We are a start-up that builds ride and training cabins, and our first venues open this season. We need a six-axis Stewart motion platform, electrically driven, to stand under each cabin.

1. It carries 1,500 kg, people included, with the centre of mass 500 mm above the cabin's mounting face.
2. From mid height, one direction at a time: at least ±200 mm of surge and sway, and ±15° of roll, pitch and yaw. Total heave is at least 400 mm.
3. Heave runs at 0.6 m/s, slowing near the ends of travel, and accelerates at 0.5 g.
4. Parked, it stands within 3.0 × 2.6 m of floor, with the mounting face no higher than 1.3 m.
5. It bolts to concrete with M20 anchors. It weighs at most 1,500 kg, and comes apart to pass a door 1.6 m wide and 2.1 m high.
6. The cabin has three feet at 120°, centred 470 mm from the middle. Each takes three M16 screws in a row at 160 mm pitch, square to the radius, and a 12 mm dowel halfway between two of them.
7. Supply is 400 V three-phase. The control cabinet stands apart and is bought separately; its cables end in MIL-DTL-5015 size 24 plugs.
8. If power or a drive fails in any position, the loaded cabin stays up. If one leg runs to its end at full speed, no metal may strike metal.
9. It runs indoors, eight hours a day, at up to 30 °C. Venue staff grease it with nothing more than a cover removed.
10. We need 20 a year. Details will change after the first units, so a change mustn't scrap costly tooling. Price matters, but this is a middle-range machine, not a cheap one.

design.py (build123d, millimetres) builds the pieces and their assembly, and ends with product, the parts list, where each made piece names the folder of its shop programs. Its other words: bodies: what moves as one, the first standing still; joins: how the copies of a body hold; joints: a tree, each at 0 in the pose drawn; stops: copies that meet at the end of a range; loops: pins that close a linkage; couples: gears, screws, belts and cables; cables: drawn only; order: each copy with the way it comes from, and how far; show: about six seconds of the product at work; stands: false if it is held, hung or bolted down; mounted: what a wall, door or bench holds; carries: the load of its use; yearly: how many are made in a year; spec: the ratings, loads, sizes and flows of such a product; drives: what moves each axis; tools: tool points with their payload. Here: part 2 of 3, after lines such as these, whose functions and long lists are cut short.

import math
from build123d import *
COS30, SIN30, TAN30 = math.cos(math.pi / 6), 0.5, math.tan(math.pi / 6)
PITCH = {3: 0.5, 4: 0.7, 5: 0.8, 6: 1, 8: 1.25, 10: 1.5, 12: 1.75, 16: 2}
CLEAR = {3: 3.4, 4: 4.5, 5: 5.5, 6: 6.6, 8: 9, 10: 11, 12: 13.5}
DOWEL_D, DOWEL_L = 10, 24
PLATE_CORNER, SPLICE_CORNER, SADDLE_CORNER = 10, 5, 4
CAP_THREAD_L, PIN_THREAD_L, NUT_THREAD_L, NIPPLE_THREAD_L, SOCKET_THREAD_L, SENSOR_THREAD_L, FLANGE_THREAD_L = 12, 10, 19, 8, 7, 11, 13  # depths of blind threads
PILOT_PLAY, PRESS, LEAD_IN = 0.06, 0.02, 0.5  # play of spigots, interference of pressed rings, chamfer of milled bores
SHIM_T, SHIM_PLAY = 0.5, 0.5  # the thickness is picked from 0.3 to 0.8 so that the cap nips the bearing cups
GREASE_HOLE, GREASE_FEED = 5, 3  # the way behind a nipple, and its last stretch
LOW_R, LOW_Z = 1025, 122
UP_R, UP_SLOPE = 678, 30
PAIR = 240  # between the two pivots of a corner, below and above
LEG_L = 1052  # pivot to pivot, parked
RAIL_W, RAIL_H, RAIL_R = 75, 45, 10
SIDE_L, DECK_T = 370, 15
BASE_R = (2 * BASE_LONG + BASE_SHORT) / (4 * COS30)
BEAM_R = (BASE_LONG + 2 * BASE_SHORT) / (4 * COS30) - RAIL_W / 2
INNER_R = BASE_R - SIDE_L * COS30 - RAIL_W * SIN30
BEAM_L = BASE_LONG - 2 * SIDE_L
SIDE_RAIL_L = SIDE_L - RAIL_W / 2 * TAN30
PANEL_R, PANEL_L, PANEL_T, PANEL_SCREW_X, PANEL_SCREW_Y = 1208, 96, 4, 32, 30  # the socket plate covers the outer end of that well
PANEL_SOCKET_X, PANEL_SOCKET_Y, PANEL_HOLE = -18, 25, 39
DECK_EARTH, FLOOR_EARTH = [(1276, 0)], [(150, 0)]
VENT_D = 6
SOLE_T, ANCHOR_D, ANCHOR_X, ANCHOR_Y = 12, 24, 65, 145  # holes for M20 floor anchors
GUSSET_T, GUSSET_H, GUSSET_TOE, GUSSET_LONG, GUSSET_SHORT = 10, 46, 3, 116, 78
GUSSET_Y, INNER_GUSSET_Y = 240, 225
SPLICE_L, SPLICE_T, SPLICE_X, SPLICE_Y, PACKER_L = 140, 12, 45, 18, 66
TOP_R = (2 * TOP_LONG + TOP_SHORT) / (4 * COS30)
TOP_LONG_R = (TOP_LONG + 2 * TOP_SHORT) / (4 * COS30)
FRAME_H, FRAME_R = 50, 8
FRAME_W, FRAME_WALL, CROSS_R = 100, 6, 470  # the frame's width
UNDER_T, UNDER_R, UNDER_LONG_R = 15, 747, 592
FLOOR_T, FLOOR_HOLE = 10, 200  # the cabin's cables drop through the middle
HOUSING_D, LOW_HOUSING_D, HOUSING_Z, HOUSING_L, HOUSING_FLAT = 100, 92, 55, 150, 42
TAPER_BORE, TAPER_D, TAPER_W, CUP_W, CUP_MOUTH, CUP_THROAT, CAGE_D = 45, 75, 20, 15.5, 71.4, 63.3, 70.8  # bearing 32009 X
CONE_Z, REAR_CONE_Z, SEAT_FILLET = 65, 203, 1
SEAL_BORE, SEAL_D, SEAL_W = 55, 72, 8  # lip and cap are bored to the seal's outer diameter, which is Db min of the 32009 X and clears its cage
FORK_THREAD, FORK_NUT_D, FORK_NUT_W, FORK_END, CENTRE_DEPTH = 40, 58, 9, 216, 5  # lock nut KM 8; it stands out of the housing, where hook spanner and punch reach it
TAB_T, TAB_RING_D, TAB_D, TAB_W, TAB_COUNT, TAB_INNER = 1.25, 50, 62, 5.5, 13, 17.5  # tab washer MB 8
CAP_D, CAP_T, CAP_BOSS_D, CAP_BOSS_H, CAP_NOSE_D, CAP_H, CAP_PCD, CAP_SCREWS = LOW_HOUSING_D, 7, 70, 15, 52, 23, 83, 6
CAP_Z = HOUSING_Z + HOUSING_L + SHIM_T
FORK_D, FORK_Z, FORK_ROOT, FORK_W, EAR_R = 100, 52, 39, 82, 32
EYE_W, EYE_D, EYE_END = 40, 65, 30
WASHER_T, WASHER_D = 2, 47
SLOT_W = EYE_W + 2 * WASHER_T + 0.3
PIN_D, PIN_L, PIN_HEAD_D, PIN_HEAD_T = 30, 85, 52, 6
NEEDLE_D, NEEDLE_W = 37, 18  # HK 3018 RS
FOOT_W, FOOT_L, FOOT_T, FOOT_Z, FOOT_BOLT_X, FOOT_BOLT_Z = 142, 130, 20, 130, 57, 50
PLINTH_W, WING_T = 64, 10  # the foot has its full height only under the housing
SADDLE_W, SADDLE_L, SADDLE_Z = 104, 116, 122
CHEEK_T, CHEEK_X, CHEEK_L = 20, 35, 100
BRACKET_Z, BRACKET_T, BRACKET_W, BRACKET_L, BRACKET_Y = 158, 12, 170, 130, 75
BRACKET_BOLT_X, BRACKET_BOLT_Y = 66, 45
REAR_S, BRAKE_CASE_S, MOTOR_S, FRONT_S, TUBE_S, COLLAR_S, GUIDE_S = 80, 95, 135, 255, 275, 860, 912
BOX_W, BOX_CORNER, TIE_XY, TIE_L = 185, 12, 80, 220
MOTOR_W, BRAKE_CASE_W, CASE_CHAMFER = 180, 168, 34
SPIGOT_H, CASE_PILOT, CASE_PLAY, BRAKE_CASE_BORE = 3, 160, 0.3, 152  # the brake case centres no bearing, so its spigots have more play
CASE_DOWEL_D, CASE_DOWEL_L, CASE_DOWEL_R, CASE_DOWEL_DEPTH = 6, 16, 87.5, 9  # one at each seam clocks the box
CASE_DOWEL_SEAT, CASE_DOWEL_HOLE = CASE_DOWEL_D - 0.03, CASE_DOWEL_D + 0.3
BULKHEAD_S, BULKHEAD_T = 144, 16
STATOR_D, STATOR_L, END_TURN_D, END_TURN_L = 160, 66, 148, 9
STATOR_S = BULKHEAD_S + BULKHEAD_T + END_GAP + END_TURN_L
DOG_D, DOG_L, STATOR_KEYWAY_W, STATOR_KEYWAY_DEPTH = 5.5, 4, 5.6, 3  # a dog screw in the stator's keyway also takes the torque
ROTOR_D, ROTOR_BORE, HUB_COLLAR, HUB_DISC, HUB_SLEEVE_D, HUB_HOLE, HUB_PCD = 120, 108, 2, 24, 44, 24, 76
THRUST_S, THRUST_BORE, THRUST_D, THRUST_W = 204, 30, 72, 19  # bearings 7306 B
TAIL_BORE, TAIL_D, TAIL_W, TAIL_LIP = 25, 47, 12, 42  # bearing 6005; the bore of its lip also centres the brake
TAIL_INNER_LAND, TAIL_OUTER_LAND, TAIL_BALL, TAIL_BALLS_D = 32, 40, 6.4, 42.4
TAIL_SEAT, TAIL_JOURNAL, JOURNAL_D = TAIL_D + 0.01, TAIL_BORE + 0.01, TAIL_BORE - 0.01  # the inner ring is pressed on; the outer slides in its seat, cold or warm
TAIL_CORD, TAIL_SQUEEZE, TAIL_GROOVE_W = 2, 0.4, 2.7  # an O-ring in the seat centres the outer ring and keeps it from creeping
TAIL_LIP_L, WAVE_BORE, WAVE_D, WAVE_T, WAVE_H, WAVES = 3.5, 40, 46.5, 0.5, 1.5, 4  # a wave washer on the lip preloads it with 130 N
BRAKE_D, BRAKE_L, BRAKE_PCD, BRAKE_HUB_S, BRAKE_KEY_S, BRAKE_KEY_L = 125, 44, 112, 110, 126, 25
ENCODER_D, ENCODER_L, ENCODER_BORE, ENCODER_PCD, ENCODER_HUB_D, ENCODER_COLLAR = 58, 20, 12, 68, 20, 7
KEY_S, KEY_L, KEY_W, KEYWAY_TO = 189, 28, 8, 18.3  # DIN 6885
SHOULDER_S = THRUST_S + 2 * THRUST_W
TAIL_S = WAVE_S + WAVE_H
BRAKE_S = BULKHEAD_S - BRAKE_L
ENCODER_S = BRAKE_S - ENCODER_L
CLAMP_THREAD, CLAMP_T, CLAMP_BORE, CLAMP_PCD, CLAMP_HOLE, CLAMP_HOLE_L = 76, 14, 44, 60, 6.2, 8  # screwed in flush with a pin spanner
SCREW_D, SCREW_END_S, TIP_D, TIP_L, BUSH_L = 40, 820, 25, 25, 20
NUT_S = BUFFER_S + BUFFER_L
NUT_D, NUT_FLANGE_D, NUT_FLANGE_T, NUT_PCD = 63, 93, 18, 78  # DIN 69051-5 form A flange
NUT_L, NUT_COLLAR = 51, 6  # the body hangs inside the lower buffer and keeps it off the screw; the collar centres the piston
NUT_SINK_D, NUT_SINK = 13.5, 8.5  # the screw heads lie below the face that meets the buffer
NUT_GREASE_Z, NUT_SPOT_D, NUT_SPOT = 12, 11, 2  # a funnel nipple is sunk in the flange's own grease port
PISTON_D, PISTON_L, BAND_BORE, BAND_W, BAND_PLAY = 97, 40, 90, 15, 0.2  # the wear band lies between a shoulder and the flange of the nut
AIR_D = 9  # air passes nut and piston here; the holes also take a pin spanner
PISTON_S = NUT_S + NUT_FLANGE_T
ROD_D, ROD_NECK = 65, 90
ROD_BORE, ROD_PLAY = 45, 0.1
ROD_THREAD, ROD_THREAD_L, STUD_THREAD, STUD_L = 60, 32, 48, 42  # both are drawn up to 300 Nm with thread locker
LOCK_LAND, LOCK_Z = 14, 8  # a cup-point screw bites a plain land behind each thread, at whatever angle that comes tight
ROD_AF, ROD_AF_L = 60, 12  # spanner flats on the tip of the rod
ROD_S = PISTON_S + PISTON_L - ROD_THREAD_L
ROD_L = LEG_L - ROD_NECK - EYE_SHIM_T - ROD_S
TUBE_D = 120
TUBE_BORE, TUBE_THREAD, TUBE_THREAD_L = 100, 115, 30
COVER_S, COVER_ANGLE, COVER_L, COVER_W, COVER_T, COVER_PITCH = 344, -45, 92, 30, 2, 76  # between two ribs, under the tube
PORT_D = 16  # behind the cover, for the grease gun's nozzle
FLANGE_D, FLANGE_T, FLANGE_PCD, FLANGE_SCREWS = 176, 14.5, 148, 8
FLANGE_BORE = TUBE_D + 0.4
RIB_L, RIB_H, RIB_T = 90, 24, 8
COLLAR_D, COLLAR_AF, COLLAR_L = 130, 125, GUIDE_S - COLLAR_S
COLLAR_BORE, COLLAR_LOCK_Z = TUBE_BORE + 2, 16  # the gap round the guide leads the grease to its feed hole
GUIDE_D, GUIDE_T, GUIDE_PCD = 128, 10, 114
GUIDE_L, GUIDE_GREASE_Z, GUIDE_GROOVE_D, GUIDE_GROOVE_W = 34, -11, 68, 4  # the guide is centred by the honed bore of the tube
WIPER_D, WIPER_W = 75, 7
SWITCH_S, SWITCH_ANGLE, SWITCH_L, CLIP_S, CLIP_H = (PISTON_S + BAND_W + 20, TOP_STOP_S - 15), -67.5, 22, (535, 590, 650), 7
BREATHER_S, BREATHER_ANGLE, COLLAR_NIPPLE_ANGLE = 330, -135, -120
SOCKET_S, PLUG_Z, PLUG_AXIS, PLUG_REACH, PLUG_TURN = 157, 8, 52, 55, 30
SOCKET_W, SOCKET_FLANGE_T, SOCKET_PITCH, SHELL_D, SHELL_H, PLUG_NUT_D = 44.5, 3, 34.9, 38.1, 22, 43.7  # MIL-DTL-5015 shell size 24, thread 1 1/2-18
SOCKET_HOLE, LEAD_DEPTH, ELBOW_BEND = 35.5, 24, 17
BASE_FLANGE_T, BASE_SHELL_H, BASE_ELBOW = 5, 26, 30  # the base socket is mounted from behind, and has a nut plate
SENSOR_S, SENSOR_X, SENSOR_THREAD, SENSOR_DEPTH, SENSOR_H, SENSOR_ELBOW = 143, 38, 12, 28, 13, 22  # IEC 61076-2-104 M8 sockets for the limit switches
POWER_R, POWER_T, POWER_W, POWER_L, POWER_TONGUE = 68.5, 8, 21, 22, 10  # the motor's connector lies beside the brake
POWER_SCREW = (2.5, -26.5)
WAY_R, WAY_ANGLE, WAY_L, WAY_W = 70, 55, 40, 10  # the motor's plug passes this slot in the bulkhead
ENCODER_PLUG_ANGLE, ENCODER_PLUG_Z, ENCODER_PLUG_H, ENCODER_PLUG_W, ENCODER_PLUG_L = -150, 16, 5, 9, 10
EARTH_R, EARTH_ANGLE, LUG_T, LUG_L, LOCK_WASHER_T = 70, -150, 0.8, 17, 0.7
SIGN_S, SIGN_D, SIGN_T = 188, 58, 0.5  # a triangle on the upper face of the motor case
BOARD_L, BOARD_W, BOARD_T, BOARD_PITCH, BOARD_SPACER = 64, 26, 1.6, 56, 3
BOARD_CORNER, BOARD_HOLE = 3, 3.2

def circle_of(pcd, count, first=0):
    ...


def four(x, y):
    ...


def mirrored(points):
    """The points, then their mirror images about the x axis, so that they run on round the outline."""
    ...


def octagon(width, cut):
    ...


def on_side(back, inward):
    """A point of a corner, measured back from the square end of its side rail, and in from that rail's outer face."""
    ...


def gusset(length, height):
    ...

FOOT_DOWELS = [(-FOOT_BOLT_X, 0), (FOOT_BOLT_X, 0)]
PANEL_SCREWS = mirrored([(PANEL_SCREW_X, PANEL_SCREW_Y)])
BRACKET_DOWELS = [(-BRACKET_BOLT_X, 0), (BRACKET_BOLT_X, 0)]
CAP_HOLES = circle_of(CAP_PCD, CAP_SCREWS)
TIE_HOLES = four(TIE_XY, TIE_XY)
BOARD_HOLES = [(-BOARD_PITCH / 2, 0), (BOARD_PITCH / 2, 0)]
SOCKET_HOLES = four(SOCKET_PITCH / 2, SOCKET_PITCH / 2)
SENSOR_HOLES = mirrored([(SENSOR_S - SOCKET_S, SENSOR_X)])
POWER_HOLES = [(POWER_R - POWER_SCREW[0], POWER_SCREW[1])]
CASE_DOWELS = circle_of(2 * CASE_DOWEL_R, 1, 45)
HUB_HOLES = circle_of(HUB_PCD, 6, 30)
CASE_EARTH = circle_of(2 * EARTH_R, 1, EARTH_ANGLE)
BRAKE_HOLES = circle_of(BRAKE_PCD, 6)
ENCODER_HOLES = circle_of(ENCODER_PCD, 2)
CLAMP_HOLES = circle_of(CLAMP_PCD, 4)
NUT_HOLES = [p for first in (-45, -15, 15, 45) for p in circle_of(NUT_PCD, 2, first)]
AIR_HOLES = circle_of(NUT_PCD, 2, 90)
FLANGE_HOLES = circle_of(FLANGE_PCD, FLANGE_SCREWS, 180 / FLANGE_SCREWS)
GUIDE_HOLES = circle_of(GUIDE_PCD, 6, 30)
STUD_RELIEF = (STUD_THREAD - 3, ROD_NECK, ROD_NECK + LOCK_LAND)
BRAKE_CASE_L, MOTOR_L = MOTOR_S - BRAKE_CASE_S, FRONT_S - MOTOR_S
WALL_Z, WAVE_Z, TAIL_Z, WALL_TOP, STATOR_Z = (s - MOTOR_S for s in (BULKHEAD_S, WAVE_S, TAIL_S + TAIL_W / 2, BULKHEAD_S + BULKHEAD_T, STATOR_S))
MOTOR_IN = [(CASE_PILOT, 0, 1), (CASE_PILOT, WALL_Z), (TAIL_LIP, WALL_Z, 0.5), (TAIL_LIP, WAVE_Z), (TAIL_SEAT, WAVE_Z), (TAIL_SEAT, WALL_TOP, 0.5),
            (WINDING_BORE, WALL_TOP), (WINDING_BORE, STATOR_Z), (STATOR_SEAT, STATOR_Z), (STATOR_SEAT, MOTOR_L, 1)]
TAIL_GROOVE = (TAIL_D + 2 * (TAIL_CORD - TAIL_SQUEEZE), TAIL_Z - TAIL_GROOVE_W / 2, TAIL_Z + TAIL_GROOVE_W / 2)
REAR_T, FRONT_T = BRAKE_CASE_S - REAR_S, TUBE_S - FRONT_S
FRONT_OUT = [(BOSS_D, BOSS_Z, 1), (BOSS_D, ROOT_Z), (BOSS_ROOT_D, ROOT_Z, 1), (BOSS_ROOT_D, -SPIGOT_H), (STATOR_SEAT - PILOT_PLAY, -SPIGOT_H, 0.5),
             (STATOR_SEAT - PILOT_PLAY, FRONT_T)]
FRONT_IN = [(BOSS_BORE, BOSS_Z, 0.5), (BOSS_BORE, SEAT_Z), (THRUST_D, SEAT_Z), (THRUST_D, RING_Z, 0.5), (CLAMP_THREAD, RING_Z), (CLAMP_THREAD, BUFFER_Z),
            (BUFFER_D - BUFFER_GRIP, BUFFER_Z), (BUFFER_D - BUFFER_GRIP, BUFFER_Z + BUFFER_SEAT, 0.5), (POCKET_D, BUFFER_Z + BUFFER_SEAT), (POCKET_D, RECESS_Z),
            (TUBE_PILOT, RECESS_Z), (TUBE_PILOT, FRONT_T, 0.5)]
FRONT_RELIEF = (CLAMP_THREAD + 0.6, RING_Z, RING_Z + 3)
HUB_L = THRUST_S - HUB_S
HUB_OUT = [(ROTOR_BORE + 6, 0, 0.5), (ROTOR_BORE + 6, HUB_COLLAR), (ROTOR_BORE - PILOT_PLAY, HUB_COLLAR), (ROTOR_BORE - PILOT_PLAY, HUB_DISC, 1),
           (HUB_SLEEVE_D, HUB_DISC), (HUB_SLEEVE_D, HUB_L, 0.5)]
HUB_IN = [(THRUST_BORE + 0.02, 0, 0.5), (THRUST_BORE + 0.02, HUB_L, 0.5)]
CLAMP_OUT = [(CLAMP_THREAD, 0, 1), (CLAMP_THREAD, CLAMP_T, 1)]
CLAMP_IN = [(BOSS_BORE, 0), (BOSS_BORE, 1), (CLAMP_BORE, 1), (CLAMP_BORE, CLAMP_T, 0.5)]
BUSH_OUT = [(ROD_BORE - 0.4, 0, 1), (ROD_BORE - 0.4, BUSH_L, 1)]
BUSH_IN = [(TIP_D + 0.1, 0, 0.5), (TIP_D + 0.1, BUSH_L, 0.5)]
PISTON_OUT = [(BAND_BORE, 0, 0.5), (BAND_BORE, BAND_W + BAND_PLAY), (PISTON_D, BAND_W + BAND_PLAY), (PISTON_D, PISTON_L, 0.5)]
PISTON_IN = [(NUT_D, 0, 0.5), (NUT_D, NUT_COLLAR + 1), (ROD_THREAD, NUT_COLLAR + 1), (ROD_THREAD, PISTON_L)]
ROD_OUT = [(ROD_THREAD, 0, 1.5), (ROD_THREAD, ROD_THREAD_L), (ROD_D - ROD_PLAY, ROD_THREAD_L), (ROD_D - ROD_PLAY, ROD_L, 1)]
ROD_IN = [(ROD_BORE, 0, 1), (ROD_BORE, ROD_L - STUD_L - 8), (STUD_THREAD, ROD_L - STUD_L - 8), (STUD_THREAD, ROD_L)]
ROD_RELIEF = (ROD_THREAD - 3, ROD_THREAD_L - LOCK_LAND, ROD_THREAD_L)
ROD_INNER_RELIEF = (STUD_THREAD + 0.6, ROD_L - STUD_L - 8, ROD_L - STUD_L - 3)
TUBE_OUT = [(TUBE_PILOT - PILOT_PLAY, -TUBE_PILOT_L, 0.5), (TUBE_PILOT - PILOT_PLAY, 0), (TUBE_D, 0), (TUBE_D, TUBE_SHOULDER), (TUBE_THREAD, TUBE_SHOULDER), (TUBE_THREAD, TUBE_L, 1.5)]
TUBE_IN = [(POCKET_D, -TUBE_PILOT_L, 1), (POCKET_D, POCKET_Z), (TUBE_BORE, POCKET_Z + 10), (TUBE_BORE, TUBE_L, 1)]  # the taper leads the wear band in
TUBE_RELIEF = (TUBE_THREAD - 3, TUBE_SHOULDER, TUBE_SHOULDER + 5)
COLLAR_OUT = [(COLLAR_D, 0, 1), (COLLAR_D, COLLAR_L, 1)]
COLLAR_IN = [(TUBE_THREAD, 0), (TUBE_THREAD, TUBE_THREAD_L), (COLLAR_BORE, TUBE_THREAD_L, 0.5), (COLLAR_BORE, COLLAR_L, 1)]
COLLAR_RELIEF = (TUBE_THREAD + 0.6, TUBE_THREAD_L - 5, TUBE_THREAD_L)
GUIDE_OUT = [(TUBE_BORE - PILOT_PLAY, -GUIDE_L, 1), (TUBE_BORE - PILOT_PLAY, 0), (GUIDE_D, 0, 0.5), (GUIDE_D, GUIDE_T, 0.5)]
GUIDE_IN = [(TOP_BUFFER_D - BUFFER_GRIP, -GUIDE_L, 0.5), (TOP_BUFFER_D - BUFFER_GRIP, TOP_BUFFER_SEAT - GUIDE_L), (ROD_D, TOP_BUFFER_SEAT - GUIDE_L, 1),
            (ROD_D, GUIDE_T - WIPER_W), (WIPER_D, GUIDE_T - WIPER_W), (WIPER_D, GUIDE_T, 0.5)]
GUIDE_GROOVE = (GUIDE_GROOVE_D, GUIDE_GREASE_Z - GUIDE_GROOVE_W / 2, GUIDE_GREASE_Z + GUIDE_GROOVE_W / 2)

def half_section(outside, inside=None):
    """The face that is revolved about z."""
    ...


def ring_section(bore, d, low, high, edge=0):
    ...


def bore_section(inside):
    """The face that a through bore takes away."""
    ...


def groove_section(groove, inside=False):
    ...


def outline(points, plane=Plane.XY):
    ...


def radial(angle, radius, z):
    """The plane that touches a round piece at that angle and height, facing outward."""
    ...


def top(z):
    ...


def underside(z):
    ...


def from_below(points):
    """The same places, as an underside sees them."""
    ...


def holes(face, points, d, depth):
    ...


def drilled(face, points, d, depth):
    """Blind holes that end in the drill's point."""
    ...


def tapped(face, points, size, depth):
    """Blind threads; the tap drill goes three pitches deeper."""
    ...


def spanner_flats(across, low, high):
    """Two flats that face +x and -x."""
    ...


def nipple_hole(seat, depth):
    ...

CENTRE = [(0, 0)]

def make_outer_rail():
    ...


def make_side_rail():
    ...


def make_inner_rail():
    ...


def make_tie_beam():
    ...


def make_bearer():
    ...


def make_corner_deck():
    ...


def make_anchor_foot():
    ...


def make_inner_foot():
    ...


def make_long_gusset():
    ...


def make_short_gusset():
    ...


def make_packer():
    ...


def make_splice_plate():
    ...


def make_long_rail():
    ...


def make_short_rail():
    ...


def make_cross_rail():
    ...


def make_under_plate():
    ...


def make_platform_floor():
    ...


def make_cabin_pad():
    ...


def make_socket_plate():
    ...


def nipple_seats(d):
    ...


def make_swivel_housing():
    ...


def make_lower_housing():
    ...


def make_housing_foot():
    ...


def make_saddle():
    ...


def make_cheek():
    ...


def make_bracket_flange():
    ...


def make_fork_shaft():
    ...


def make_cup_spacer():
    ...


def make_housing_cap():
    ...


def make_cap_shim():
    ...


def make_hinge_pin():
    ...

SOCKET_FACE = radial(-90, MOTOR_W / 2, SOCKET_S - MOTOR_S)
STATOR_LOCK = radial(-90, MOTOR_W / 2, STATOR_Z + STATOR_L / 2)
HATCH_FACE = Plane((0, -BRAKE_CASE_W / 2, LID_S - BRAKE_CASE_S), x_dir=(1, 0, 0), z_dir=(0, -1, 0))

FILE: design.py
def make_motor_case():
    with BuildPart() as case:
        extrude(outline(octagon(MOTOR_W, CASE_CHAMFER)), amount=MOTOR_L)
        revolve(bore_section(MOTOR_IN), Axis.Z, mode=Mode.SUBTRACT)
        revolve(groove_section(TAIL_GROOVE, True), Axis.Z, mode=Mode.SUBTRACT)
        holes(top(WALL_TOP), BRAKE_HOLES + CASE_EARTH, 6, BULKHEAD_T)
        tapped(underside(WALL_Z), from_below(POWER_HOLES), 3, SOCKET_THREAD_L)
        with BuildSketch(top(WALL_Z)), PolarLocations(WAY_R, 1, WAY_ANGLE):
            SlotOverall(WAY_L, WAY_W, rotation=90)
        extrude(amount=BULKHEAD_T, mode=Mode.SUBTRACT)
        drilled(top(MOTOR_L), CASE_DOWELS, CASE_DOWEL_HOLE, CASE_DOWEL_DEPTH)
        drilled(underside(0), from_below(CASE_DOWELS), CASE_DOWEL_HOLE, CASE_DOWEL_DEPTH)
        holes(STATOR_LOCK, CENTRE, 8, (MOTOR_W - STATOR_D) / 2 + 1)
        holes(SOCKET_FACE, CENTRE, SOCKET_HOLE, LEAD_DEPTH)  # the socket's leads pass behind the bulkhead with their connectors on
        tapped(SOCKET_FACE, SOCKET_HOLES, 3, SOCKET_THREAD_L)
        holes(SOCKET_FACE, SENSOR_HOLES, SENSOR_THREAD, SENSOR_THREAD_L)  # M12 x 1.5
        holes(SOCKET_FACE, SENSOR_HOLES, SENSOR_THREAD - 1.5, SENSOR_DEPTH)
    return case.part


def make_front_plate():
    with BuildPart() as plate:
        with BuildSketch():
            RectangleRounded(BOX_W, BOX_W, BOX_CORNER)
        extrude(amount=FRONT_T)
        revolve(half_section(FRONT_OUT), Axis.Z)
        revolve(bore_section(FRONT_IN), Axis.Z, mode=Mode.SUBTRACT)
        revolve(groove_section(FRONT_RELIEF, True), Axis.Z, mode=Mode.SUBTRACT)
        holes(top(FRONT_T), TIE_HOLES, CLEAR[12], FRONT_T)
        holes(top(FRONT_T), FLANGE_HOLES, 10, FLANGE_THREAD_L)
        drilled(top(FRONT_T), FLANGE_HOLES, 10 - PITCH[10], FLANGE_THREAD_L + 3 * PITCH[10])
        drilled(underside(0), from_below(CASE_DOWELS), CASE_DOWEL_SEAT, CASE_DOWEL_DEPTH)
    return plate.part


def make_rotor_hub():
    with BuildPart() as hub:
        revolve(half_section(HUB_OUT, HUB_IN), Axis.Z)
        with BuildSketch():
            Rectangle(KEYWAY_TO, KEY_W, align=(Align.MIN, Align.CENTER))
        extrude(amount=HUB_L, mode=Mode.SUBTRACT)
        holes(top(HUB_DISC), HUB_HOLES, HUB_HOLE, HUB_DISC)
    return hub.part


def make_clamp_ring():
    with BuildPart() as ring:
        revolve(half_section(CLAMP_OUT, CLAMP_IN), Axis.Z)
        drilled(top(CLAMP_T), CLAMP_HOLES, CLAMP_HOLE, CLAMP_HOLE_L)
    return ring.part


def make_leg_board():
    with BuildPart() as board:
        with BuildSketch():
            RectangleRounded(BOARD_L, BOARD_W, BOARD_CORNER)
        extrude(amount=BOARD_T)
        holes(top(BOARD_T), BOARD_HOLES, BOARD_HOLE, BOARD_T)
    return board.part


# ---------------------------------------------------------------- cylinder

PISTON_LOCK = radial(0, PISTON_D / 2, PISTON_L - LOCK_Z)
ROD_LOCK = radial(-90, (ROD_D - ROD_PLAY) / 2, ROD_L - LOCK_Z)
NUT_FEED = radial(0, NUT_FLANGE_D / 2 - NUT_SPOT, NUT_GREASE_Z)
ROD_VENT = radial(0, ROD_D / 2, ROD_THREAD_L + 7)  # the hollow rod breathes here
COLLAR_LOCK = radial(-90, COLLAR_D / 2, COLLAR_LOCK_Z)
COLLAR_NIPPLE = radial(COLLAR_NIPPLE_ANGLE, COLLAR_D / 2, COLLAR_L + GUIDE_GREASE_Z)
GUIDE_FEED = radial(COLLAR_NIPPLE_ANGLE, TUBE_BORE / 2, GUIDE_GREASE_Z)
PORT_SEAT = radial(COVER_ANGLE, TUBE_D / 2, NUT_S + NUT_GREASE_Z - TUBE_S)
COVER_HOLES = [(k * COVER_PITCH / 2, 0) for k in (-1, 1)]
COVER_FACE = radial(0, TUBE_D / 2 + COVER_T, 0)
COVER_SEATS = [radial(COVER_ANGLE, TUBE_D / 2, COVER_S + z - TUBE_S) for z, _ in COVER_HOLES]
SWITCH_SEATS = [radial(SWITCH_ANGLE, TUBE_D / 2, s - TUBE_S) for s in SWITCH_S]
BREATHER_SEAT = radial(BREATHER_ANGLE, TUBE_D / 2, BREATHER_S - TUBE_S)


def make_piston():
    with BuildPart() as piston:
        revolve(half_section(PISTON_OUT, PISTON_IN), Axis.Z)
        tapped(underside(0), NUT_HOLES, 8, NUT_THREAD_L)
        holes(PISTON_LOCK, CENTRE, 8, 25)
        holes(top(PISTON_L), AIR_HOLES, AIR_D, PISTON_L)
    return piston.part


def make_tip_bush():
    with BuildPart() as bush:
        revolve(half_section(BUSH_OUT, BUSH_IN), Axis.Z)
    return bush.part


def make_rod():
    with BuildPart() as rod:
        revolve(half_section(ROD_OUT, ROD_IN), Axis.Z)
        revolve(groove_section(ROD_RELIEF), Axis.Z, mode=Mode.SUBTRACT)
        revolve(groove_section(ROD_INNER_RELIEF, True), Axis.Z, mode=Mode.SUBTRACT)
        holes(ROD_LOCK, CENTRE, 8, 12)
        spanner_flats(ROD_AF, ROD_L - ROD_AF_L, ROD_L)
        holes(ROD_VENT, CENTRE, VENT_D, ROD_D)
    return rod.part


def make_tube():
    with BuildPart() as tube:
        revolve(half_section(TUBE_OUT, TUBE_IN), Axis.Z)
        revolve(groove_section(TUBE_RELIEF), Axis.Z, mode=Mode.SUBTRACT)
        for seat in [*SWITCH_SEATS, BREATHER_SEAT]:
            holes(seat, CENTRE, 12, 12)  # M12 x 1
        holes(PORT_SEAT, CENTRE, PORT_D, 12)
        for seat in COVER_SEATS:
            holes(seat, CENTRE, 4, 12)
    return tube.part


def make_tube_cover():
    """Rolled to the tube, whose axis is its z."""
    with BuildPart() as cover:
        with BuildSketch(COVER_FACE):
            RectangleRounded(COVER_L, COVER_W, PLATE_CORNER)
        extrude(amount=-3 * COVER_T)
        revolve(ring_section(TUBE_D, TUBE_D + 2 * COVER_T, -COVER_L, COVER_L), Axis.Z, mode=Mode.INTERSECT)
        holes(COVER_FACE, COVER_HOLES, CLEAR[4], 2 * COVER_T)
    return cover.part


def make_tube_flange():
    with BuildPart() as flange:
        revolve(ring_section(FLANGE_BORE, FLANGE_D, 0, FLANGE_T), Axis.Z)
        holes(top(FLANGE_T), FLANGE_HOLES, CLEAR[10], FLANGE_T)
    return flange.part


def make_tube_rib():
    with BuildPart() as rib:
        extrude(outline(gusset(RIB_H, RIB_L)), amount=RIB_T)
    return rib.part


def make_head_collar():
    with BuildPart() as collar:
        revolve(half_section(COLLAR_OUT, COLLAR_IN), Axis.Z)
        revolve(groove_section(COLLAR_RELIEF, True), Axis.Z, mode=Mode.SUBTRACT)
        spanner_flats(COLLAR_AF, 0, COLLAR_L)
        tapped(top(COLLAR_L), GUIDE_HOLES, 8, CAP_THREAD_L)
        nipple_hole(COLLAR_NIPPLE, 15)
        holes(COLLAR_LOCK, CENTRE, 6, 10)
    return collar.part


def make_rod_guide():
    with BuildPart() as guide:
        revolve(half_section(GUIDE_OUT, GUIDE_IN), Axis.Z)
        revolve(groove_section(GUIDE_GROOVE, True), Axis.Z, mode=Mode.SUBTRACT)
        holes(GUIDE_FEED, CENTRE, GREASE_FEED, 20)
        holes(top(GUIDE_T), GUIDE_HOLES, CLEAR[8], GUIDE_T)
    return guide.part


# ---------------------------------------------------------------- bought parts, to their catalogue sizes

CAP_HEAD = {3: (5.5, 2.5), 4: (7, 3), 5: (8.5, 4), 6: (10, 5), 8: (13, 6), 10: (16, 8), 12: (18, 10)}  # head and key
BUTTON_HEAD = {4: (7.6, 2.5)}


def turned(outside, inside=None):
    with BuildPart() as part:
        revolve(half_section(outside, inside), Axis.Z)
    return part.part


def ring(bore, d, width, edge=0):
    with BuildPart() as part:
        revolve(ring_section(bore, d, 0, width, edge), Axis.Z)
    return part.part


def hexagon_of(across_flats, z):
    return outline(circle_of(across_flats / COS30, 6), top(z))


def cap_screw(size, length):
    head, key = CAP_HEAD[size]
    with BuildPart() as screw:
        revolve(half_section([(size, -length, 0.5), (size, 0), (head, 0), (head, size, size / 10)]), Axis.Z)
        extrude(hexagon_of(key, size), amount=-0.55 * size, mode=Mode.SUBTRACT)
    return screw.part


def button_screw(size, length):
    head, key, height = *BUTTON_HEAD[size], 0.55 * size
    with BuildPart() as screw:
        revolve(half_section([(size, -length, 0.5), (size, 0), (head, 0), (head, height / 4), (0.82 * head, 0.73 * height), (0.53 * head, height)]), Axis.Z)
        extrude(hexagon_of(key, height), amount=-size / 3, mode=Mode.SUBTRACT)
    return screw.part


def hex_bolt(length):
    with BuildPart() as bolt:
        revolve(half_section([(12, -length, 0.6), (12, 0)]), Axis.Z)
        extrude(hexagon_of(18, 0), amount=7.5)
    return bolt.part


def set_screw(size, length):
    with BuildPart() as screw:
        revolve(half_section([(size, -length, 0.6), (size, 0)]), Axis.Z)
        extrude(hexagon_of(size / 2, 0), amount=-size / 2, mode=Mode.SUBTRACT)
    return screw.part


def cup_screw(length):
    with BuildPart() as screw:
        add(set_screw(8, length))
        holes(underside(-length), CENTRE, 5, 1)
    return screw.part

def dog_screw(length):
    with BuildPart() as screw:
        revolve(half_section([(DOG_D, -length, 0.3), (DOG_D, DOG_L - length), (8, DOG_L - length, 0.6), (8, 0)]), Axis.Z)
        extrude(hexagon_of(4, 0), amount=-4, mode=Mode.SUBTRACT)
    return screw.part


def make_tie_nut():
    with BuildPart() as nut:
        extrude(hexagon_of(18, 0), amount=9.5)
        revolve(half_section([(17, 9.5), (15, 12)]), Axis.Z)
        holes(top(12), CENTRE, 12, 12)
    return nut.part


def shaft_nut(thread, d, width, slot_w, slot_depth):
    with BuildPart() as nut:
        revolve(ring_section(thread, d, 0, width, 0.5), Axis.Z)
        with PolarLocations(d / 2, 4):
            Box(2 * slot_depth, slot_w, 2 * width, mode=Mode.SUBTRACT)
    return nut.part


def make_tab_washer():
    """As locked: the inner tab lies in the fork's keyway, and the outer one beside it is bent up into a slot of the nut; the others are drawn flat"""
    step, bent = 360 / TAB_COUNT, FORK_NUT_D / 2 - 2.3
    with BuildPart() as washer:
        with BuildSketch():
            Circle(TAB_RING_D / 2)
            with PolarLocations(TAB_RING_D / 2, TAB_COUNT - 1, step, 360 - step):
                Rectangle(TAB_D - TAB_RING_D, TAB_W)
            Circle(FORK_THREAD / 2 + 0.1, mode=Mode.SUBTRACT)
            with Locations((TAB_INNER, 0)):
                Rectangle(bent - TAB_INNER, TAB_W, align=(Align.MIN, Align.CENTER))
        extrude(amount=TAB_T)
        with Locations((bent, 0, 0)):
            Box(TAB_T, TAB_W, TAB_W, align=(Align.MIN, Align.CENTER, Align.MIN))
    return washer.part


def fitting(thread, length, across_flats, height, body, bore=0):
    """Screwed in toward -z: a thread, a hexagon on z = 0 and a round body above it."""
    with BuildPart() as part:
        revolve(half_section([(thread, -length, 0.5), (thread, 0)]), Axis.Z)
        extrude(hexagon_of(across_flats, 0), amount=height)
        revolve(half_section(body), Axis.Z)
        if bore:
            holes(top(body[-1][1]), CENTRE, bore, body[-1][1] + length)
    return part.part


def key_of(width, height, length):
    with BuildPart() as key:
        with BuildSketch():
            SlotOverall(length, width)
        extrude(amount=height)
    return key.part


KEY_SEAT = radial(0, THRUST_BORE / 2 - 4, KEY_S - SHOULDER_S)
BRAKE_KEY_SEAT = radial(0, JOURNAL_D / 2 - 4, BRAKE_KEY_S - SHOULDER_S)
JOURNAL_END = TAIL_S + TAIL_W
CLIP_GROOVE = (TIP_D - 1.1, SCREW_END_S + BUSH_L - SHOULDER_S, SCREW_END_S + BUSH_L + 1.3 - SHOULDER_S)  # DIN 471


def make_ball_screw():
    """Ends machined by its maker, with a lead-in at each step; z = 0 is the shoulder that stands on the thrust bearings."""
    steps = [(ENCODER_BORE, ENCODER_S - ENCODER_COLLAR, 0.5), (ENCODER_BORE, BRAKE_S + 1), (JOURNAL_D, BRAKE_S + 1, 1.5), (JOURNAL_D, TAIL_S),
             (TAIL_JOURNAL, TAIL_S), (TAIL_JOURNAL, JOURNAL_END), (THRUST_BORE, JOURNAL_END, 1), (THRUST_BORE, SHOULDER_S), (SCREW_D, SHOULDER_S, 0.5),
             (SCREW_D, SCREW_END_S, 0.5), (TIP_D, SCREW_END_S), (TIP_D, SCREW_END_S + TIP_L, 0.5)]
    keys = KEY_SEAT * key_of(KEY_W, 7, KEY_L), BRAKE_KEY_SEAT * key_of(KEY_W, 7, BRAKE_KEY_L)
    with BuildPart() as screw:
        revolve(half_section([(d, s - SHOULDER_S, *edge) for d, s, *edge in steps]), Axis.Z)
        revolve(groove_section(CLIP_GROOVE), Axis.Z, mode=Mode.SUBTRACT)
        add(keys, mode=Mode.SUBTRACT)
    return screw.part


def make_ball_nut():
    """z = 0 is the face of the flange that meets the buffer."""
    high = NUT_FLANGE_T + NUT_COLLAR
    with BuildPart() as nut:
        revolve(half_section([(NUT_D, -NUT_L, 2), (NUT_D, 0), (NUT_FLANGE_D, 0, 0.5), (NUT_FLANGE_D, NUT_FLANGE_T), (NUT_D - 0.04, NUT_FLANGE_T), (NUT_D - 0.04, high, 1)],
                             [(SCREW_D + 0.2, -NUT_L), (SCREW_D + 0.2, high)]), Axis.Z)
        holes(top(NUT_FLANGE_T), NUT_HOLES, CLEAR[8], NUT_FLANGE_T)
        holes(underside(0), NUT_HOLES, NUT_SINK_D, NUT_SINK)
        holes(top(NUT_FLANGE_T), AIR_HOLES, AIR_D, NUT_FLANGE_T)
        holes(NUT_FEED.offset(NUT_SPOT), CENTRE, NUT_SPOT_D, NUT_SPOT)
        holes(NUT_FEED, CENTRE, 6, NIPPLE_THREAD_L)
        holes(NUT_FEED, CENTRE, GREASE_FEED, NUT_FLANGE_D / 2)
    return nut.part


def make_nut_nipple():
    with BuildPart() as nipple:
        revolve(half_section([(6, -6, 0.5), (6, 0)]), Axis.Z)
        extrude(hexagon_of(7, 0), amount=3)
        revolve(bore_section([(1.5, -6), (1.5, 1), (5.5, 3)]), Axis.Z, mode=Mode.SUBTRACT)
    return nipple.part


def make_stator():
    low, high, bore = -END_TURN_L, STATOR_L + END_TURN_L, ROTOR_D + 2
    with BuildPart() as stator:
        revolve(half_section([(END_TURN_D, low, 3), (END_TURN_D, 0), (STATOR_D, 0, 0.5), (STATOR_D, STATOR_L), (END_TURN_D, STATOR_L), (END_TURN_D, high, 3)],
                             [(bore + 6, low, 3), (bore + 6, 0), (bore, 0), (bore, STATOR_L), (bore + 6, STATOR_L), (bore + 6, high, 3)]), Axis.Z)
        with BuildSketch(), Locations((0, -STATOR_D / 2)):
            Rectangle(STATOR_KEYWAY_W, 2 * STATOR_KEYWAY_DEPTH)
        extrude(amount=STATOR_L, mode=Mode.SUBTRACT)
    return stator.part


def make_brake_body():
    with BuildPart() as brake:
        revolve(half_section([(BRAKE_D, 0, 1), (BRAKE_D, BRAKE_L), (TAIL_LIP - 0.03, BRAKE_L), (TAIL_LIP - 0.03, BRAKE_L + SPIGOT_H, 0.5)],
                             [(30, 0), (30, 8), (40.4, 8), (40.4, BRAKE_L - 1), (36.4, BRAKE_L - 1), (36.4, BRAKE_L + SPIGOT_H)]), Axis.Z)
        holes(top(BRAKE_L), BRAKE_HOLES, CLEAR[6], BRAKE_L)
        holes(underside(0), ENCODER_HOLES, 3, 8)
    return brake.part


def make_brake_hub():
    """Its nose backs the inner ring of the tail bearing."""
    step, length = BULKHEAD_S - 2 - BRAKE_HUB_S, TAIL_S - BRAKE_HUB_S
    with BuildPart() as hub:
        revolve(half_section([(40, 0), (40, step), (31, step), (31, length, 0.5)], [(JOURNAL_D - PRESS, 0), (JOURNAL_D - PRESS, length, 0.5)]), Axis.Z)
        with BuildSketch():
            Rectangle(JOURNAL_D / 2 + 3.3, KEY_W, align=(Align.MIN, Align.CENTER))
        extrude(amount=length, mode=Mode.SUBTRACT)
    return hub.part


ENCODER_SOCKET = radial(ENCODER_PLUG_ANGLE, ENCODER_D / 2, ENCODER_PLUG_Z)
ENCODER_LOCK = radial(0, ENCODER_HUB_D / 2, -ENCODER_COLLAR / 2)


def encoder_plug_section(face, tight=0):
    """One corner is cut off as the key."""
    a, b = (ENCODER_PLUG_H - tight) / 2, (ENCODER_PLUG_W - tight) / 2
    return outline([(a, -b), (a, b - 1.5), (a - 1.5, b), (-a, b), (-a, -b)], face)


def make_encoder_plug():
    with BuildPart() as plug:
        extrude(encoder_plug_section(top(-ENCODER_PLUG_L / 2)), amount=ENCODER_PLUG_L, dir=(0, 0, 1))
    return plug.part


def make_encoder_body():
    with BuildPart() as encoder:
        with BuildSketch(top(ENCODER_L)):
            SlotOverall(ENCODER_PCD + 9, 12)
        extrude(amount=-2)
        revolve(ring_section(0, ENCODER_D, 0, ENCODER_L), Axis.Z)
        holes(top(ENCODER_L), CENTRE, ENCODER_HUB_D + 0.4, ENCODER_L)
        holes(top(ENCODER_L), ENCODER_HOLES, CLEAR[3], 2)
        extrude(encoder_plug_section(ENCODER_SOCKET, PRESS), amount=ENCODER_PLUG_L / 2, dir=-ENCODER_SOCKET.z_dir, mode=Mode.SUBTRACT)
    return encoder.part


def make_encoder_hub():
    with BuildPart() as hub:
        revolve(ring_section(ENCODER_BORE + 0.02, ENCODER_HUB_D, -ENCODER_COLLAR, ENCODER_L, 0.3), Axis.Z)
        holes(ENCODER_LOCK, CENTRE, 3, ENCODER_HUB_D / 2)
    return hub.part


def ball_track(land_d, play=0):
    """A ring's land, with the band that the balls sweep."""
    d, low, high = TAIL_BALLS_D + play, (TAIL_W - TAIL_BALL - play) / 2, (TAIL_W + TAIL_BALL + play) / 2
    return [(land_d, 0), (land_d, low), (d, low, 1), (d, high, 1), (land_d, high), (land_d, TAIL_W)]


def make_tail_inner():
    return turned(ball_track(TAIL_INNER_LAND), [(TAIL_BORE, 0), (TAIL_BORE, TAIL_W)])


def make_tail_outer():
    return turned([(TAIL_D, 0, 0.3), (TAIL_D, TAIL_W, 0.3)], ball_track(TAIL_OUTER_LAND, 0.2))


def make_tail_o_ring():
    with BuildPart() as o_ring:
        Torus((TAIL_D + TAIL_CORD) / 2, TAIL_CORD / 2)
    return o_ring.part


def make_wave_washer():
    rise, count = (WAVE_H + 0.2 - WAVE_T) / 2, 8 * WAVES
    rims = [Edge.make_spline([(x, y, rise * (1 - math.cos(2 * math.pi * WAVES * k / count))) for k, (x, y) in enumerate(circle_of(d, count))], periodic=True)
            for d in (WAVE_BORE, WAVE_D)]
    with BuildPart() as washer:
        add(Solid.extrude(Face.make_surface_from_curves(*rims), (0, 0, WAVE_T)))
    return washer.part


def make_circlip():
    with BuildPart() as clip:
        revolve(ring_section(CLIP_GROOVE[0], 31, 0, 1.2), Axis.Z)
        Box(20, 3, 4, align=(Align.MIN, Align.CENTER, Align.CENTER), mode=Mode.SUBTRACT)
    return clip.part


def make_wear_band():
    with BuildPart() as band:
        revolve(ring_section(BAND_BORE, TUBE_BORE - 0.1, 0, BAND_W), Axis.Z)
        Box(TUBE_BORE, 2, 3 * BAND_W, align=(Align.MIN, Align.CENTER, Align.CENTER), mode=Mode.SUBTRACT)
    return band.part


def elbow(start, end):
    """A backshell that runs along z from start to end, and leads the cable off there toward -x through its clamp."""
    clamp = Plane((-PLUG_REACH, 0, end), x_dir=(0, 0, 1), z_dir=(1, 0, 0))
    with BuildPart() as shell:
        with BuildLine(Plane.XZ) as bend:
            FilletPolyline((0, start), (0, end), (20 - PLUG_REACH, end), radius=ELBOW_BEND)
        with BuildSketch(top(start)):
            Circle(ELBOW_BEND - 2)
        sweep(path=bend.line)
        revolve(clamp * half_section([(24, 0, 2), (24, 9), (33, 9, 1), (33, 22, 1)]), Axis(clamp.origin, clamp.z_dir))
    return shell.part


def make_leg_socket():
    with BuildPart() as socket:
        with BuildSketch():
            RectangleRounded(SOCKET_W, SOCKET_W, SADDLE_CORNER)
        extrude(amount=SOCKET_FLANGE_T)
        revolve(half_section([(SOCKET_HOLE - 0.7, -8, 0.5), (SOCKET_HOLE - 0.7, 0), (SHELL_D, 0), (SHELL_D, SHELL_H, 0.5)]), Axis.Z)
        holes(top(SOCKET_FLANGE_T), SOCKET_HOLES, CLEAR[3], SOCKET_FLANGE_T)
    return socket.part


def make_base_socket():
    """It ends the leg's cable. z = 0 is the face that bears under the socket plate."""
    with BuildPart() as socket:
        with BuildSketch():
            RectangleRounded(SOCKET_W, SOCKET_W, SADDLE_CORNER)
        extrude(amount=-BASE_FLANGE_T)
        revolve(half_section([(SHELL_D, 0), (SHELL_D, BASE_SHELL_H, 0.5)]), Axis.Z)
        add(elbow(-BASE_FLANGE_T, -BASE_ELBOW))
        holes(top(0), SOCKET_HOLES, 3, BASE_FLANGE_T)
    return socket.part


def make_leg_plug():
    """On its socket's axis."""
    with BuildPart() as plug:
        add(elbow(SHELL_H + 2, PLUG_AXIS))
        revolve(half_section([(PLUG_NUT_D, PLUG_Z, 1), (PLUG_NUT_D, SHELL_H + 6, 2)], [(SHELL_D, PLUG_Z), (SHELL_D, SHELL_H), (0, SHELL_H)]), Axis.Z)
    return plug.part


def make_earth_lug():
    with BuildPart() as lug:
        with BuildSketch():
            Circle(5.5)
            Rectangle(LUG_L - 4, 3, align=(Align.MIN, Align.CENTER))
            Circle(3.2, mode=Mode.SUBTRACT)
        extrude(amount=LUG_T)
        with BuildSketch(Plane.YZ.offset(LUG_L)), Locations((0, 2.4)):
            Circle(2.3)
        extrude(amount=-8)
    return lug.part


def make_sensor_plug():
    """On its socket's axis; the elbow leads the cable off toward +x."""
    with BuildPart() as plug:
        revolve(half_section([(10, 6, 0.5), (10, SENSOR_H + 2), (9, SENSOR_H + 2), (9, SENSOR_ELBOW + 5, 1)], [(8, 6), (8, SENSOR_H), (0, SENSOR_H)]), Axis.Z)
        with BuildSketch(Plane.YZ), Locations((0, SENSOR_ELBOW)):
            Circle(3.5)
        extrude(amount=SENSOR_ELBOW)
    return plug.part


def power_block(low, high, wall=0, mode=Mode.ADD):
    """A length of the motor's connector, from y = low to high and that much inside its outline."""
    with Locations((0, (low + high) / 2, POWER_W / 2)):
        Box(POWER_T - 2 * wall, high - low, POWER_W - 2 * wall, mode=mode)


def make_motor_socket():
    """It stands on z = 0 and opens toward +y; the plug's latch catches in the window on top."""
    with BuildPart() as socket:
        power_block(-POWER_L, 0)
        with BuildSketch(), Locations(POWER_SCREW):
            Rectangle(9, 9)
            Circle(CLEAR[3] / 2, mode=Mode.SUBTRACT)
        extrude(amount=2)
        power_block(-POWER_TONGUE, 0, 1, Mode.SUBTRACT)
        with Locations((0, 3 - POWER_TONGUE, POWER_W)):
            Box(3.2, 2.2, 4, mode=Mode.SUBTRACT)
    return socket.part


def make_motor_plug():
    root = POWER_W - 1.1
    with BuildPart() as plug:
        power_block(0, POWER_L - 2)
        power_block(0.2 - POWER_TONGUE, 0, 1.1)
        extrude(outline([(2 - POWER_TONGUE, root), (4 - POWER_TONGUE, root), (4 - POWER_TONGUE, root + 0.6)], Plane.YZ), amount=1.5, both=True)
    return plug.part


def make_swivel_seal():
    return turned([(SEAL_D + 0.2, 0, 0.5), (SEAL_D + 0.2, SEAL_W, 0.5)], [(SEAL_BORE + 2, 0), (SEAL_BORE - 0.8, 2), (SEAL_BORE + 3, SEAL_W)])


def make_wiper():
    return turned([(WIPER_D + 0.1, 0, 0.5), (WIPER_D + 0.1, WIPER_W), (ROD_D + 2, WIPER_W + 3)], [(ROD_D + 2, 0), (ROD_D - 0.8, WIPER_W + 3)])


def make_hot_sign():
    with BuildPart() as sign:
        extrude(outline(circle_of(SIGN_D, 3)), amount=SIGN_T)
    return sign.part


def make_cable_clip():
    """Bonded to the tube, whose axis is its z."""
    with BuildPart() as clip:
        with Locations((TUBE_D / 2, 0)):
            Box(2 * CLIP_H, 20, 24)
        Cylinder(TUBE_D / 2, 30, mode=Mode.SUBTRACT)
        holes(top(12), [((TUBE_D + CLIP_H) / 2, 0)], 4, 24)
    return clip.part


# ---------------------------------------------------------------- where everything stands

UP = Vector(0, 0, 1)
CORNERS = [Rot(0, 0, -30 + 120 * k) for k in range(3)]  # x points out of the corner; the second is the rear one
SIDES = [Rot(0, 0, -90 + 120 * k) for k in range(3)]  # x points at a beam, and at a corner of the platform
HAND = [-1, 1] * 3
LEGS = range(6)


def at(frame, x=0, y=0, z=0):
    return (frame * Pos(x, y, z)).position


def way(frame, x=0, y=0, z=0):
    return at(frame, x, y, z) - frame.position


def frame_of(origin, x, z):
    return Plane(origin, x_dir=x, z_dir=z).location


def spread(frames, points, z=0, flip=False):
    """Places at those points of each frame; flip turns them over."""
    return [f * Pos(x, y, z) * Rot(180 * flip, 0, 0) for f in frames for x, y in points]


LOW_PIVOT = [at(CORNERS[i // 2], LOW_R, HAND[i] * PAIR / 2, LOW_Z) for i in LEGS]
TOP_SIDE = [SIDES[(i + 1) // 2 % 3] for i in LEGS]
RISE = math.sqrt(LEG_L**2 - (at(TOP_SIDE[0], UP_R, PAIR / 2, LOW_Z) - LOW_PIVOT[0]).length ** 2)
UP_Z = LOW_Z + RISE
UP_PIVOT = [at(TOP_SIDE[i], UP_R, -HAND[i] * PAIR / 2, UP_Z) for i in LEGS]
ALONG = [(b - a).normalized() for a, b in zip(LOW_PIVOT, UP_PIVOT)]
LOW_HOUSING = [frame_of(LOW_PIVOT[i], way(CORNERS[i // 2], y=1), way(CORNERS[i // 2], x=1)) for i in LEGS]
BRACKET = [frame_of(UP_PIVOT[i], way(TOP_SIDE[i], y=1), UP) for i in LEGS]
UP_HOUSING = [b * Rot(UP_SLOPE - 90, 0, 0) for b in BRACKET]
HOUSING = LOW_HOUSING + UP_HOUSING  # twelve swivels, the lower ones first
SWIVEL_AXIS = [way(h, z=1) for h in HOUSING]
PIN_AXIS = [ALONG[j % 6].cross(SWIVEL_AXIS[j]).normalized() for j in range(12)]
HEAD_SIDE = [p * math.copysign(1, p.Z) * (-1 if j < 6 else 1) for j, p in enumerate(PIN_AXIS)]  # pin heads face outward below, upward above
FORK = [frame_of(h.position, x, z) for h, x, z in zip(HOUSING, HEAD_SIDE, SWIVEL_AXIS)]
HINGE = [f * Plane((0, 0, 0), x_dir=(0, 0, 1), z_dir=(1, 0, 0)).location for f in FORK]  # z runs along the pin
LEG = [frame_of(LOW_PIVOT[i], -PIN_AXIS[i], ALONG[i]) for i in LEGS]  # +y is the box's upper face
ROD = [frame_of(LOW_PIVOT[i], PIN_AXIS[6 + i], ALONG[i]) for i in LEGS]
PISTON = [f * Rot(0, 0, COVER_ANGLE) for f in LEG]  # x points at the grease port
UNDER_Z = UP_Z + BRACKET_Z + BRACKET_T
FLOOR_Z = UNDER_Z + UNDER_T + FRAME_H
PAD_Z = FLOOR_Z + FLOOR_T
DECK_Z = RAIL_H + DECK_T
FLIP = Rot(180, 0, 0)
OUTWARD, INWARD = Rot(0, 0, -90), Rot(0, 0, 90)  # a rail with its longer side outward or inward


def station(frames, s):
    return [f * Pos(0, 0, s) for f in frames]


def standing(thickness):
    """A flat plate set upright in the xz plane."""
    return Rot(90, 0, 0) * Pos(0, 0, -thickness / 2)


SIDE_RAILS = [c * mirror_ * Pos(*on_side(SIDE_RAIL_L / 2, RAIL_W / 2), 0) * Rot(0, 0, -30) for c in station(CORNERS, RAIL_H / 2) for mirror_ in (FLIP, Pos())]
OUTER_RAILS = [c * Pos(BASE_R - RAIL_W / 2, 0, RAIL_H / 2) * OUTWARD for c in CORNERS]
INNER_RAILS = [c * Pos(INNER_R + RAIL_W / 2, 0, RAIL_H / 2) * INWARD for c in CORNERS]
ANCHORS = [c * Pos(BASE_R, 0, 0) for c in CORNERS]
INNER_FEET = [c * Pos(INNER_R, 0, 0) * Rot(0, 0, 180) for c in CORNERS]
BEAMS = [s * Pos(BEAM_R, 0, RAIL_H / 2) * OUTWARD for s in SIDES]
SPLICES = [b * Rot(0, 0, turn) * Pos(-BEAM_L / 2, 0, RAIL_H / 2 + DECK_T) for b in BEAMS for turn in (0, 180)]
FEET = [h * Pos(0, -HOUSING_FLAT - FOOT_T, FOOT_Z) * Rot(-90, 0, 0) for h in LOW_HOUSING]
FLANGES = [b * Pos(0, BRACKET_Y, BRACKET_Z) for b in BRACKET]
LONG_SIDES = [s * Rot(0, 0, 60) for s in SIDES]
PANELS = spread(CORNERS, [(PANEL_R, 0)], DECK_Z)
BASE_SOCKETS = [PANELS[i // 2] * Pos(PANEL_SOCKET_X, HAND[i] * PANEL_SOCKET_Y, 0) for i in LEGS]
EARTHS = [*(f * Rot(0, 0, EARTH_ANGLE) * Pos(EARTH_R, 0, BULKHEAD_S) * Rot(0, 0, 90) * FLIP for f in LEG), *spread(CORNERS, DECK_EARTH, DECK_Z), *spread(SIDES[:1], FLOOR_EARTH, PAD_Z)]
NIPPLES = [*(h * seat.location for row, d in ((LOW_HOUSING, LOW_HOUSING_D), (UP_HOUSING, HOUSING_D)) for h in station(row, HOUSING_Z) for seat in nipple_seats(d)),
           *station(HINGE, FORK_W / 2 + PIN_HEAD_T), *(f * COLLAR_NIPPLE.location for f in station(LEG, COLLAR_S))]
COVERS = station(PISTON, COVER_S)
TAPERS = [h * Pos(0, 0, z) * turn for h in HOUSING for z, turn in ((CONE_Z, Pos()), (REAR_CONE_Z, FLIP))]
THRUSTS = [f * Pos(0, 0, THRUST_S + k * THRUST_W) for f in LEG for k in (0, 1)]
SWITCHES = [f * seat.location for f in station(LEG, TUBE_S) for seat in SWITCH_SEATS]
BREATHERS = [f * BREATHER_SEAT.location for f in station(LEG, TUBE_S)]
LEG_SOCKETS = [f * SOCKET_FACE.location for f in station(LEG, MOTOR_S)]
LEG_PLUGS = [f * Rot(0, 0, hand * PLUG_TURN) for f, hand in zip(LEG_SOCKETS, HAND)]
POWER_SEAT = Pos(POWER_R, 0, BULKHEAD_S) * Rot(0, 180, 0)
POWERS = [f * POWER_SEAT for f in LEG]
ENCODER_PLUGS = [f * ENCODER_SOCKET.location for f in station(LEG, ENCODER_S)]
STATOR_LOCKS = [f * radial(-90, STATOR_D / 2 - STATOR_KEYWAY_DEPTH + 12, STATOR_S + STATOR_L / 2).location for f in LEG]
LID_SEAT = Pos(0, 0, BRAKE_CASE_S) * HATCH_FACE.location * FLIP  # z points into the box
LIDS = [f * LID_SEAT for f in LEG]
SIGNS = [f * radial(90, MOTOR_W / 2, SIGN_S).location for f in LEG]
PISTON_LOCKS = [f * radial(0, ROD_RELIEF[0] / 2 + 20, PISTON_S + PISTON_L - LOCK_Z).location for f in PISTON]
ROD_LOCKS = [f * radial(-90, STUD_RELIEF[0] / 2 + 8, ROD_S + ROD_L - LOCK_Z).location for f in ROD]  # sunk, since an overrun draws it into the guide
COLLAR_LOCKS = [f * radial(-90, TUBE_THREAD / 2 + 6, COLLAR_S + COLLAR_LOCK_Z).location for f in LEG]


def copies(places, piece):
    return [place * piece for place in places]


if __name__ == "__main__":
    cup_z = TAPER_W - CUP_W
    assembly = Compound(children=[
        *copies(OUTER_RAILS, make_outer_rail()),  # Outer rail
        *copies(SIDE_RAILS, make_side_rail()),  # Side rail
        *copies(INNER_RAILS, make_inner_rail()),  # Inner rail
        *copies(spread(CORNERS, mirrored([((BASE_R + INNER_R) / 2, PAIR / 2)]), RAIL_H / 2), make_bearer()),  # Bearer
        *copies(station(CORNERS, RAIL_H), make_corner_deck()),  # Corner deck
        *copies(ANCHORS, make_anchor_foot()),  # Anchor foot
        *copies(INNER_FEET, make_inner_foot()),  # Inner foot
        *copies([f * standing(GUSSET_T) for f in station(ANCHORS, SOLE_T) + spread(INNER_FEET, [(0, k * INNER_GUSSET_Y) for k in (-1, 0, 1)], SOLE_T)], make_long_gusset()),  # Long gusset
        *copies([f * standing(GUSSET_T) for f in spread(ANCHORS, mirrored([(0, GUSSET_Y)]), SOLE_T)], make_short_gusset()),  # Short gusset
        *copies(BEAMS, make_tie_beam()),  # Tie beam
        *copies(spread(SPLICES, [((SPLICE_L - PACKER_L) / 2, 0)], -DECK_T), make_packer()),  # Packer
        *copies(SPLICES, make_splice_plate()),  # Splice plate
        *copies(spread(SPLICES, four(SPLICE_X, SPLICE_Y), SPLICE_T), hex_bolt(25)),  # Splice bolt
        *copies(PANELS, make_socket_plate()),  # Socket plate
        *copies(spread(PANELS, PANEL_SCREWS, PANEL_T), cap_screw(8, 16)),  # Socket plate screw
        *copies(BASE_SOCKETS, make_base_socket()),  # Base socket
        *copies(spread(BASE_SOCKETS, SOCKET_HOLES, PANEL_T), cap_screw(3, 8)),  # Base socket screw
        *copies(EARTHS, make_earth_lug()),  # Earth lug
        *copies(station(EARTHS, LUG_T), ring(6.4, 11, LOCK_WASHER_T)),  # Earth lock washer
        *copies(station(EARTHS, LUG_T + LOCK_WASHER_T), cap_screw(6, 10)),  # Earth screw
        *copies([s * Pos(TOP_LONG_R - FRAME_W / 2, 0, FLOOR_Z - FRAME_H / 2) * OUTWARD for s in LONG_SIDES], make_long_rail()),  # Long rail
        *copies([s * Pos(TOP_R - FRAME_W / 2, 0, FLOOR_Z - FRAME_H / 2) * OUTWARD for s in SIDES], make_short_rail()),  # Short rail
        *copies([s * Pos(CROSS_R, 0, FLOOR_Z - FRAME_H / 2) * INWARD for s in SIDES], make_cross_rail()),  # Cross rail
        SIDES[0] * Pos(0, 0, UNDER_Z) * make_under_plate(),  # Under plate-1
        SIDES[0] * Pos(0, 0, FLOOR_Z) * make_platform_floor(),  # Platform floor-1
        *copies(spread(SIDES, [(CROSS_R, 0)], PAD_Z), make_cabin_pad()),  # Cabin pad
        *copies(station(LOW_HOUSING, HOUSING_Z), make_lower_housing()),  # Lower housing
        *copies(station(UP_HOUSING, HOUSING_Z), make_swivel_housing()),  # Swivel housing
        *copies(FEET, make_housing_foot()),  # Housing foot
        *copies(spread(FEET, four(FOOT_BOLT_X, FOOT_BOLT_Z), WING_T), cap_screw(12, 25)),  # Foot screw
        *copies([h * Pos(0, -HOUSING_FLAT, SADDLE_Z) * Rot(90, 0, 0) for h in UP_HOUSING], make_saddle()),  # Saddle
        *copies([b * Plane.YZ.offset(k * CHEEK_X - CHEEK_T / 2).location for b in BRACKET for k in (-1, 1)], make_cheek()),  # Cheek
        *copies(FLANGES, make_bracket_flange()),  # Bracket flange
        *copies(spread(FLANGES, four(BRACKET_BOLT_X, BRACKET_BOLT_Y), 0, True), cap_screw(12, 25)),  # Bracket screw
        *copies(spread(FEET, FOOT_DOWELS, -DECK_T) + spread(FLANGES, BRACKET_DOWELS, BRACKET_T - DOWEL_L / 2 + 2), ring(0, DOWEL_D, DOWEL_L, 1)),  # Dowel
        *copies(NIPPLES, fitting(6, 5, 7, 4, [(4.5, 4), (4.5, 6), (6.5, 7.5), (6.5, 9), (4, 11)], 1.5)),  # Grease nipple
        *copies(station(HOUSING, HOUSING_Z + 1), make_swivel_seal()),  # Swivel seal
        *copies(TAPERS, turned([(TAPER_D, cup_z, 0.3), (TAPER_D, TAPER_W, 1)], [(CUP_MOUTH, cup_z), (CUP_THROAT, TAPER_W)])),  # Swivel cup
        *copies(TAPERS, turned([(60, 0), (60, 2), (CAGE_D, 2), (CAGE_D, cup_z + 1), (CUP_THROAT - 0.1, TAPER_W)], [(TAPER_BORE, 0, 1.2), (TAPER_BORE, TAPER_W, 0.5)])),  # Swivel cone
        *copies(station(HOUSING, CONE_Z + TAPER_W), make_cup_spacer()),  # Cup spacer
        *copies(FORK, make_fork_shaft()),  # Fork shaft
        *copies(station(FORK, REAR_CONE_Z), make_tab_washer()),  # Tab washer
        *copies(station(FORK, REAR_CONE_Z + TAB_T), shaft_nut(FORK_THREAD, FORK_NUT_D, FORK_NUT_W, 6, 2.5)),  # Fork nut
        *copies(station(HOUSING, CAP_Z - SHIM_T), make_cap_shim()),  # Cap shim
        *copies(station(HOUSING, CAP_Z), make_housing_cap()),  # Housing cap
        *copies(spread(HOUSING, CAP_HOLES, CAP_Z + CAP_T), cap_screw(5, 16)),  # Cap screw
        *copies([h * Pos(0, 0, z) for h in HINGE for z in (-SLOT_W / 2, SLOT_W / 2 - WASHER_T)], ring(PIN_D + 0.2, WASHER_D, WASHER_T)),  # Thrust washer
        *copies([h * Pos(0, 0, z) for h in HINGE for z in (0.5 - EYE_W / 2, EYE_W / 2 - NEEDLE_W - 0.5)], ring(PIN_D, NEEDLE_D, NEEDLE_W, 0.5)),  # Needle bearing
        *copies(station(HINGE, FORK_W / 2), make_hinge_pin()),  # Hinge pin
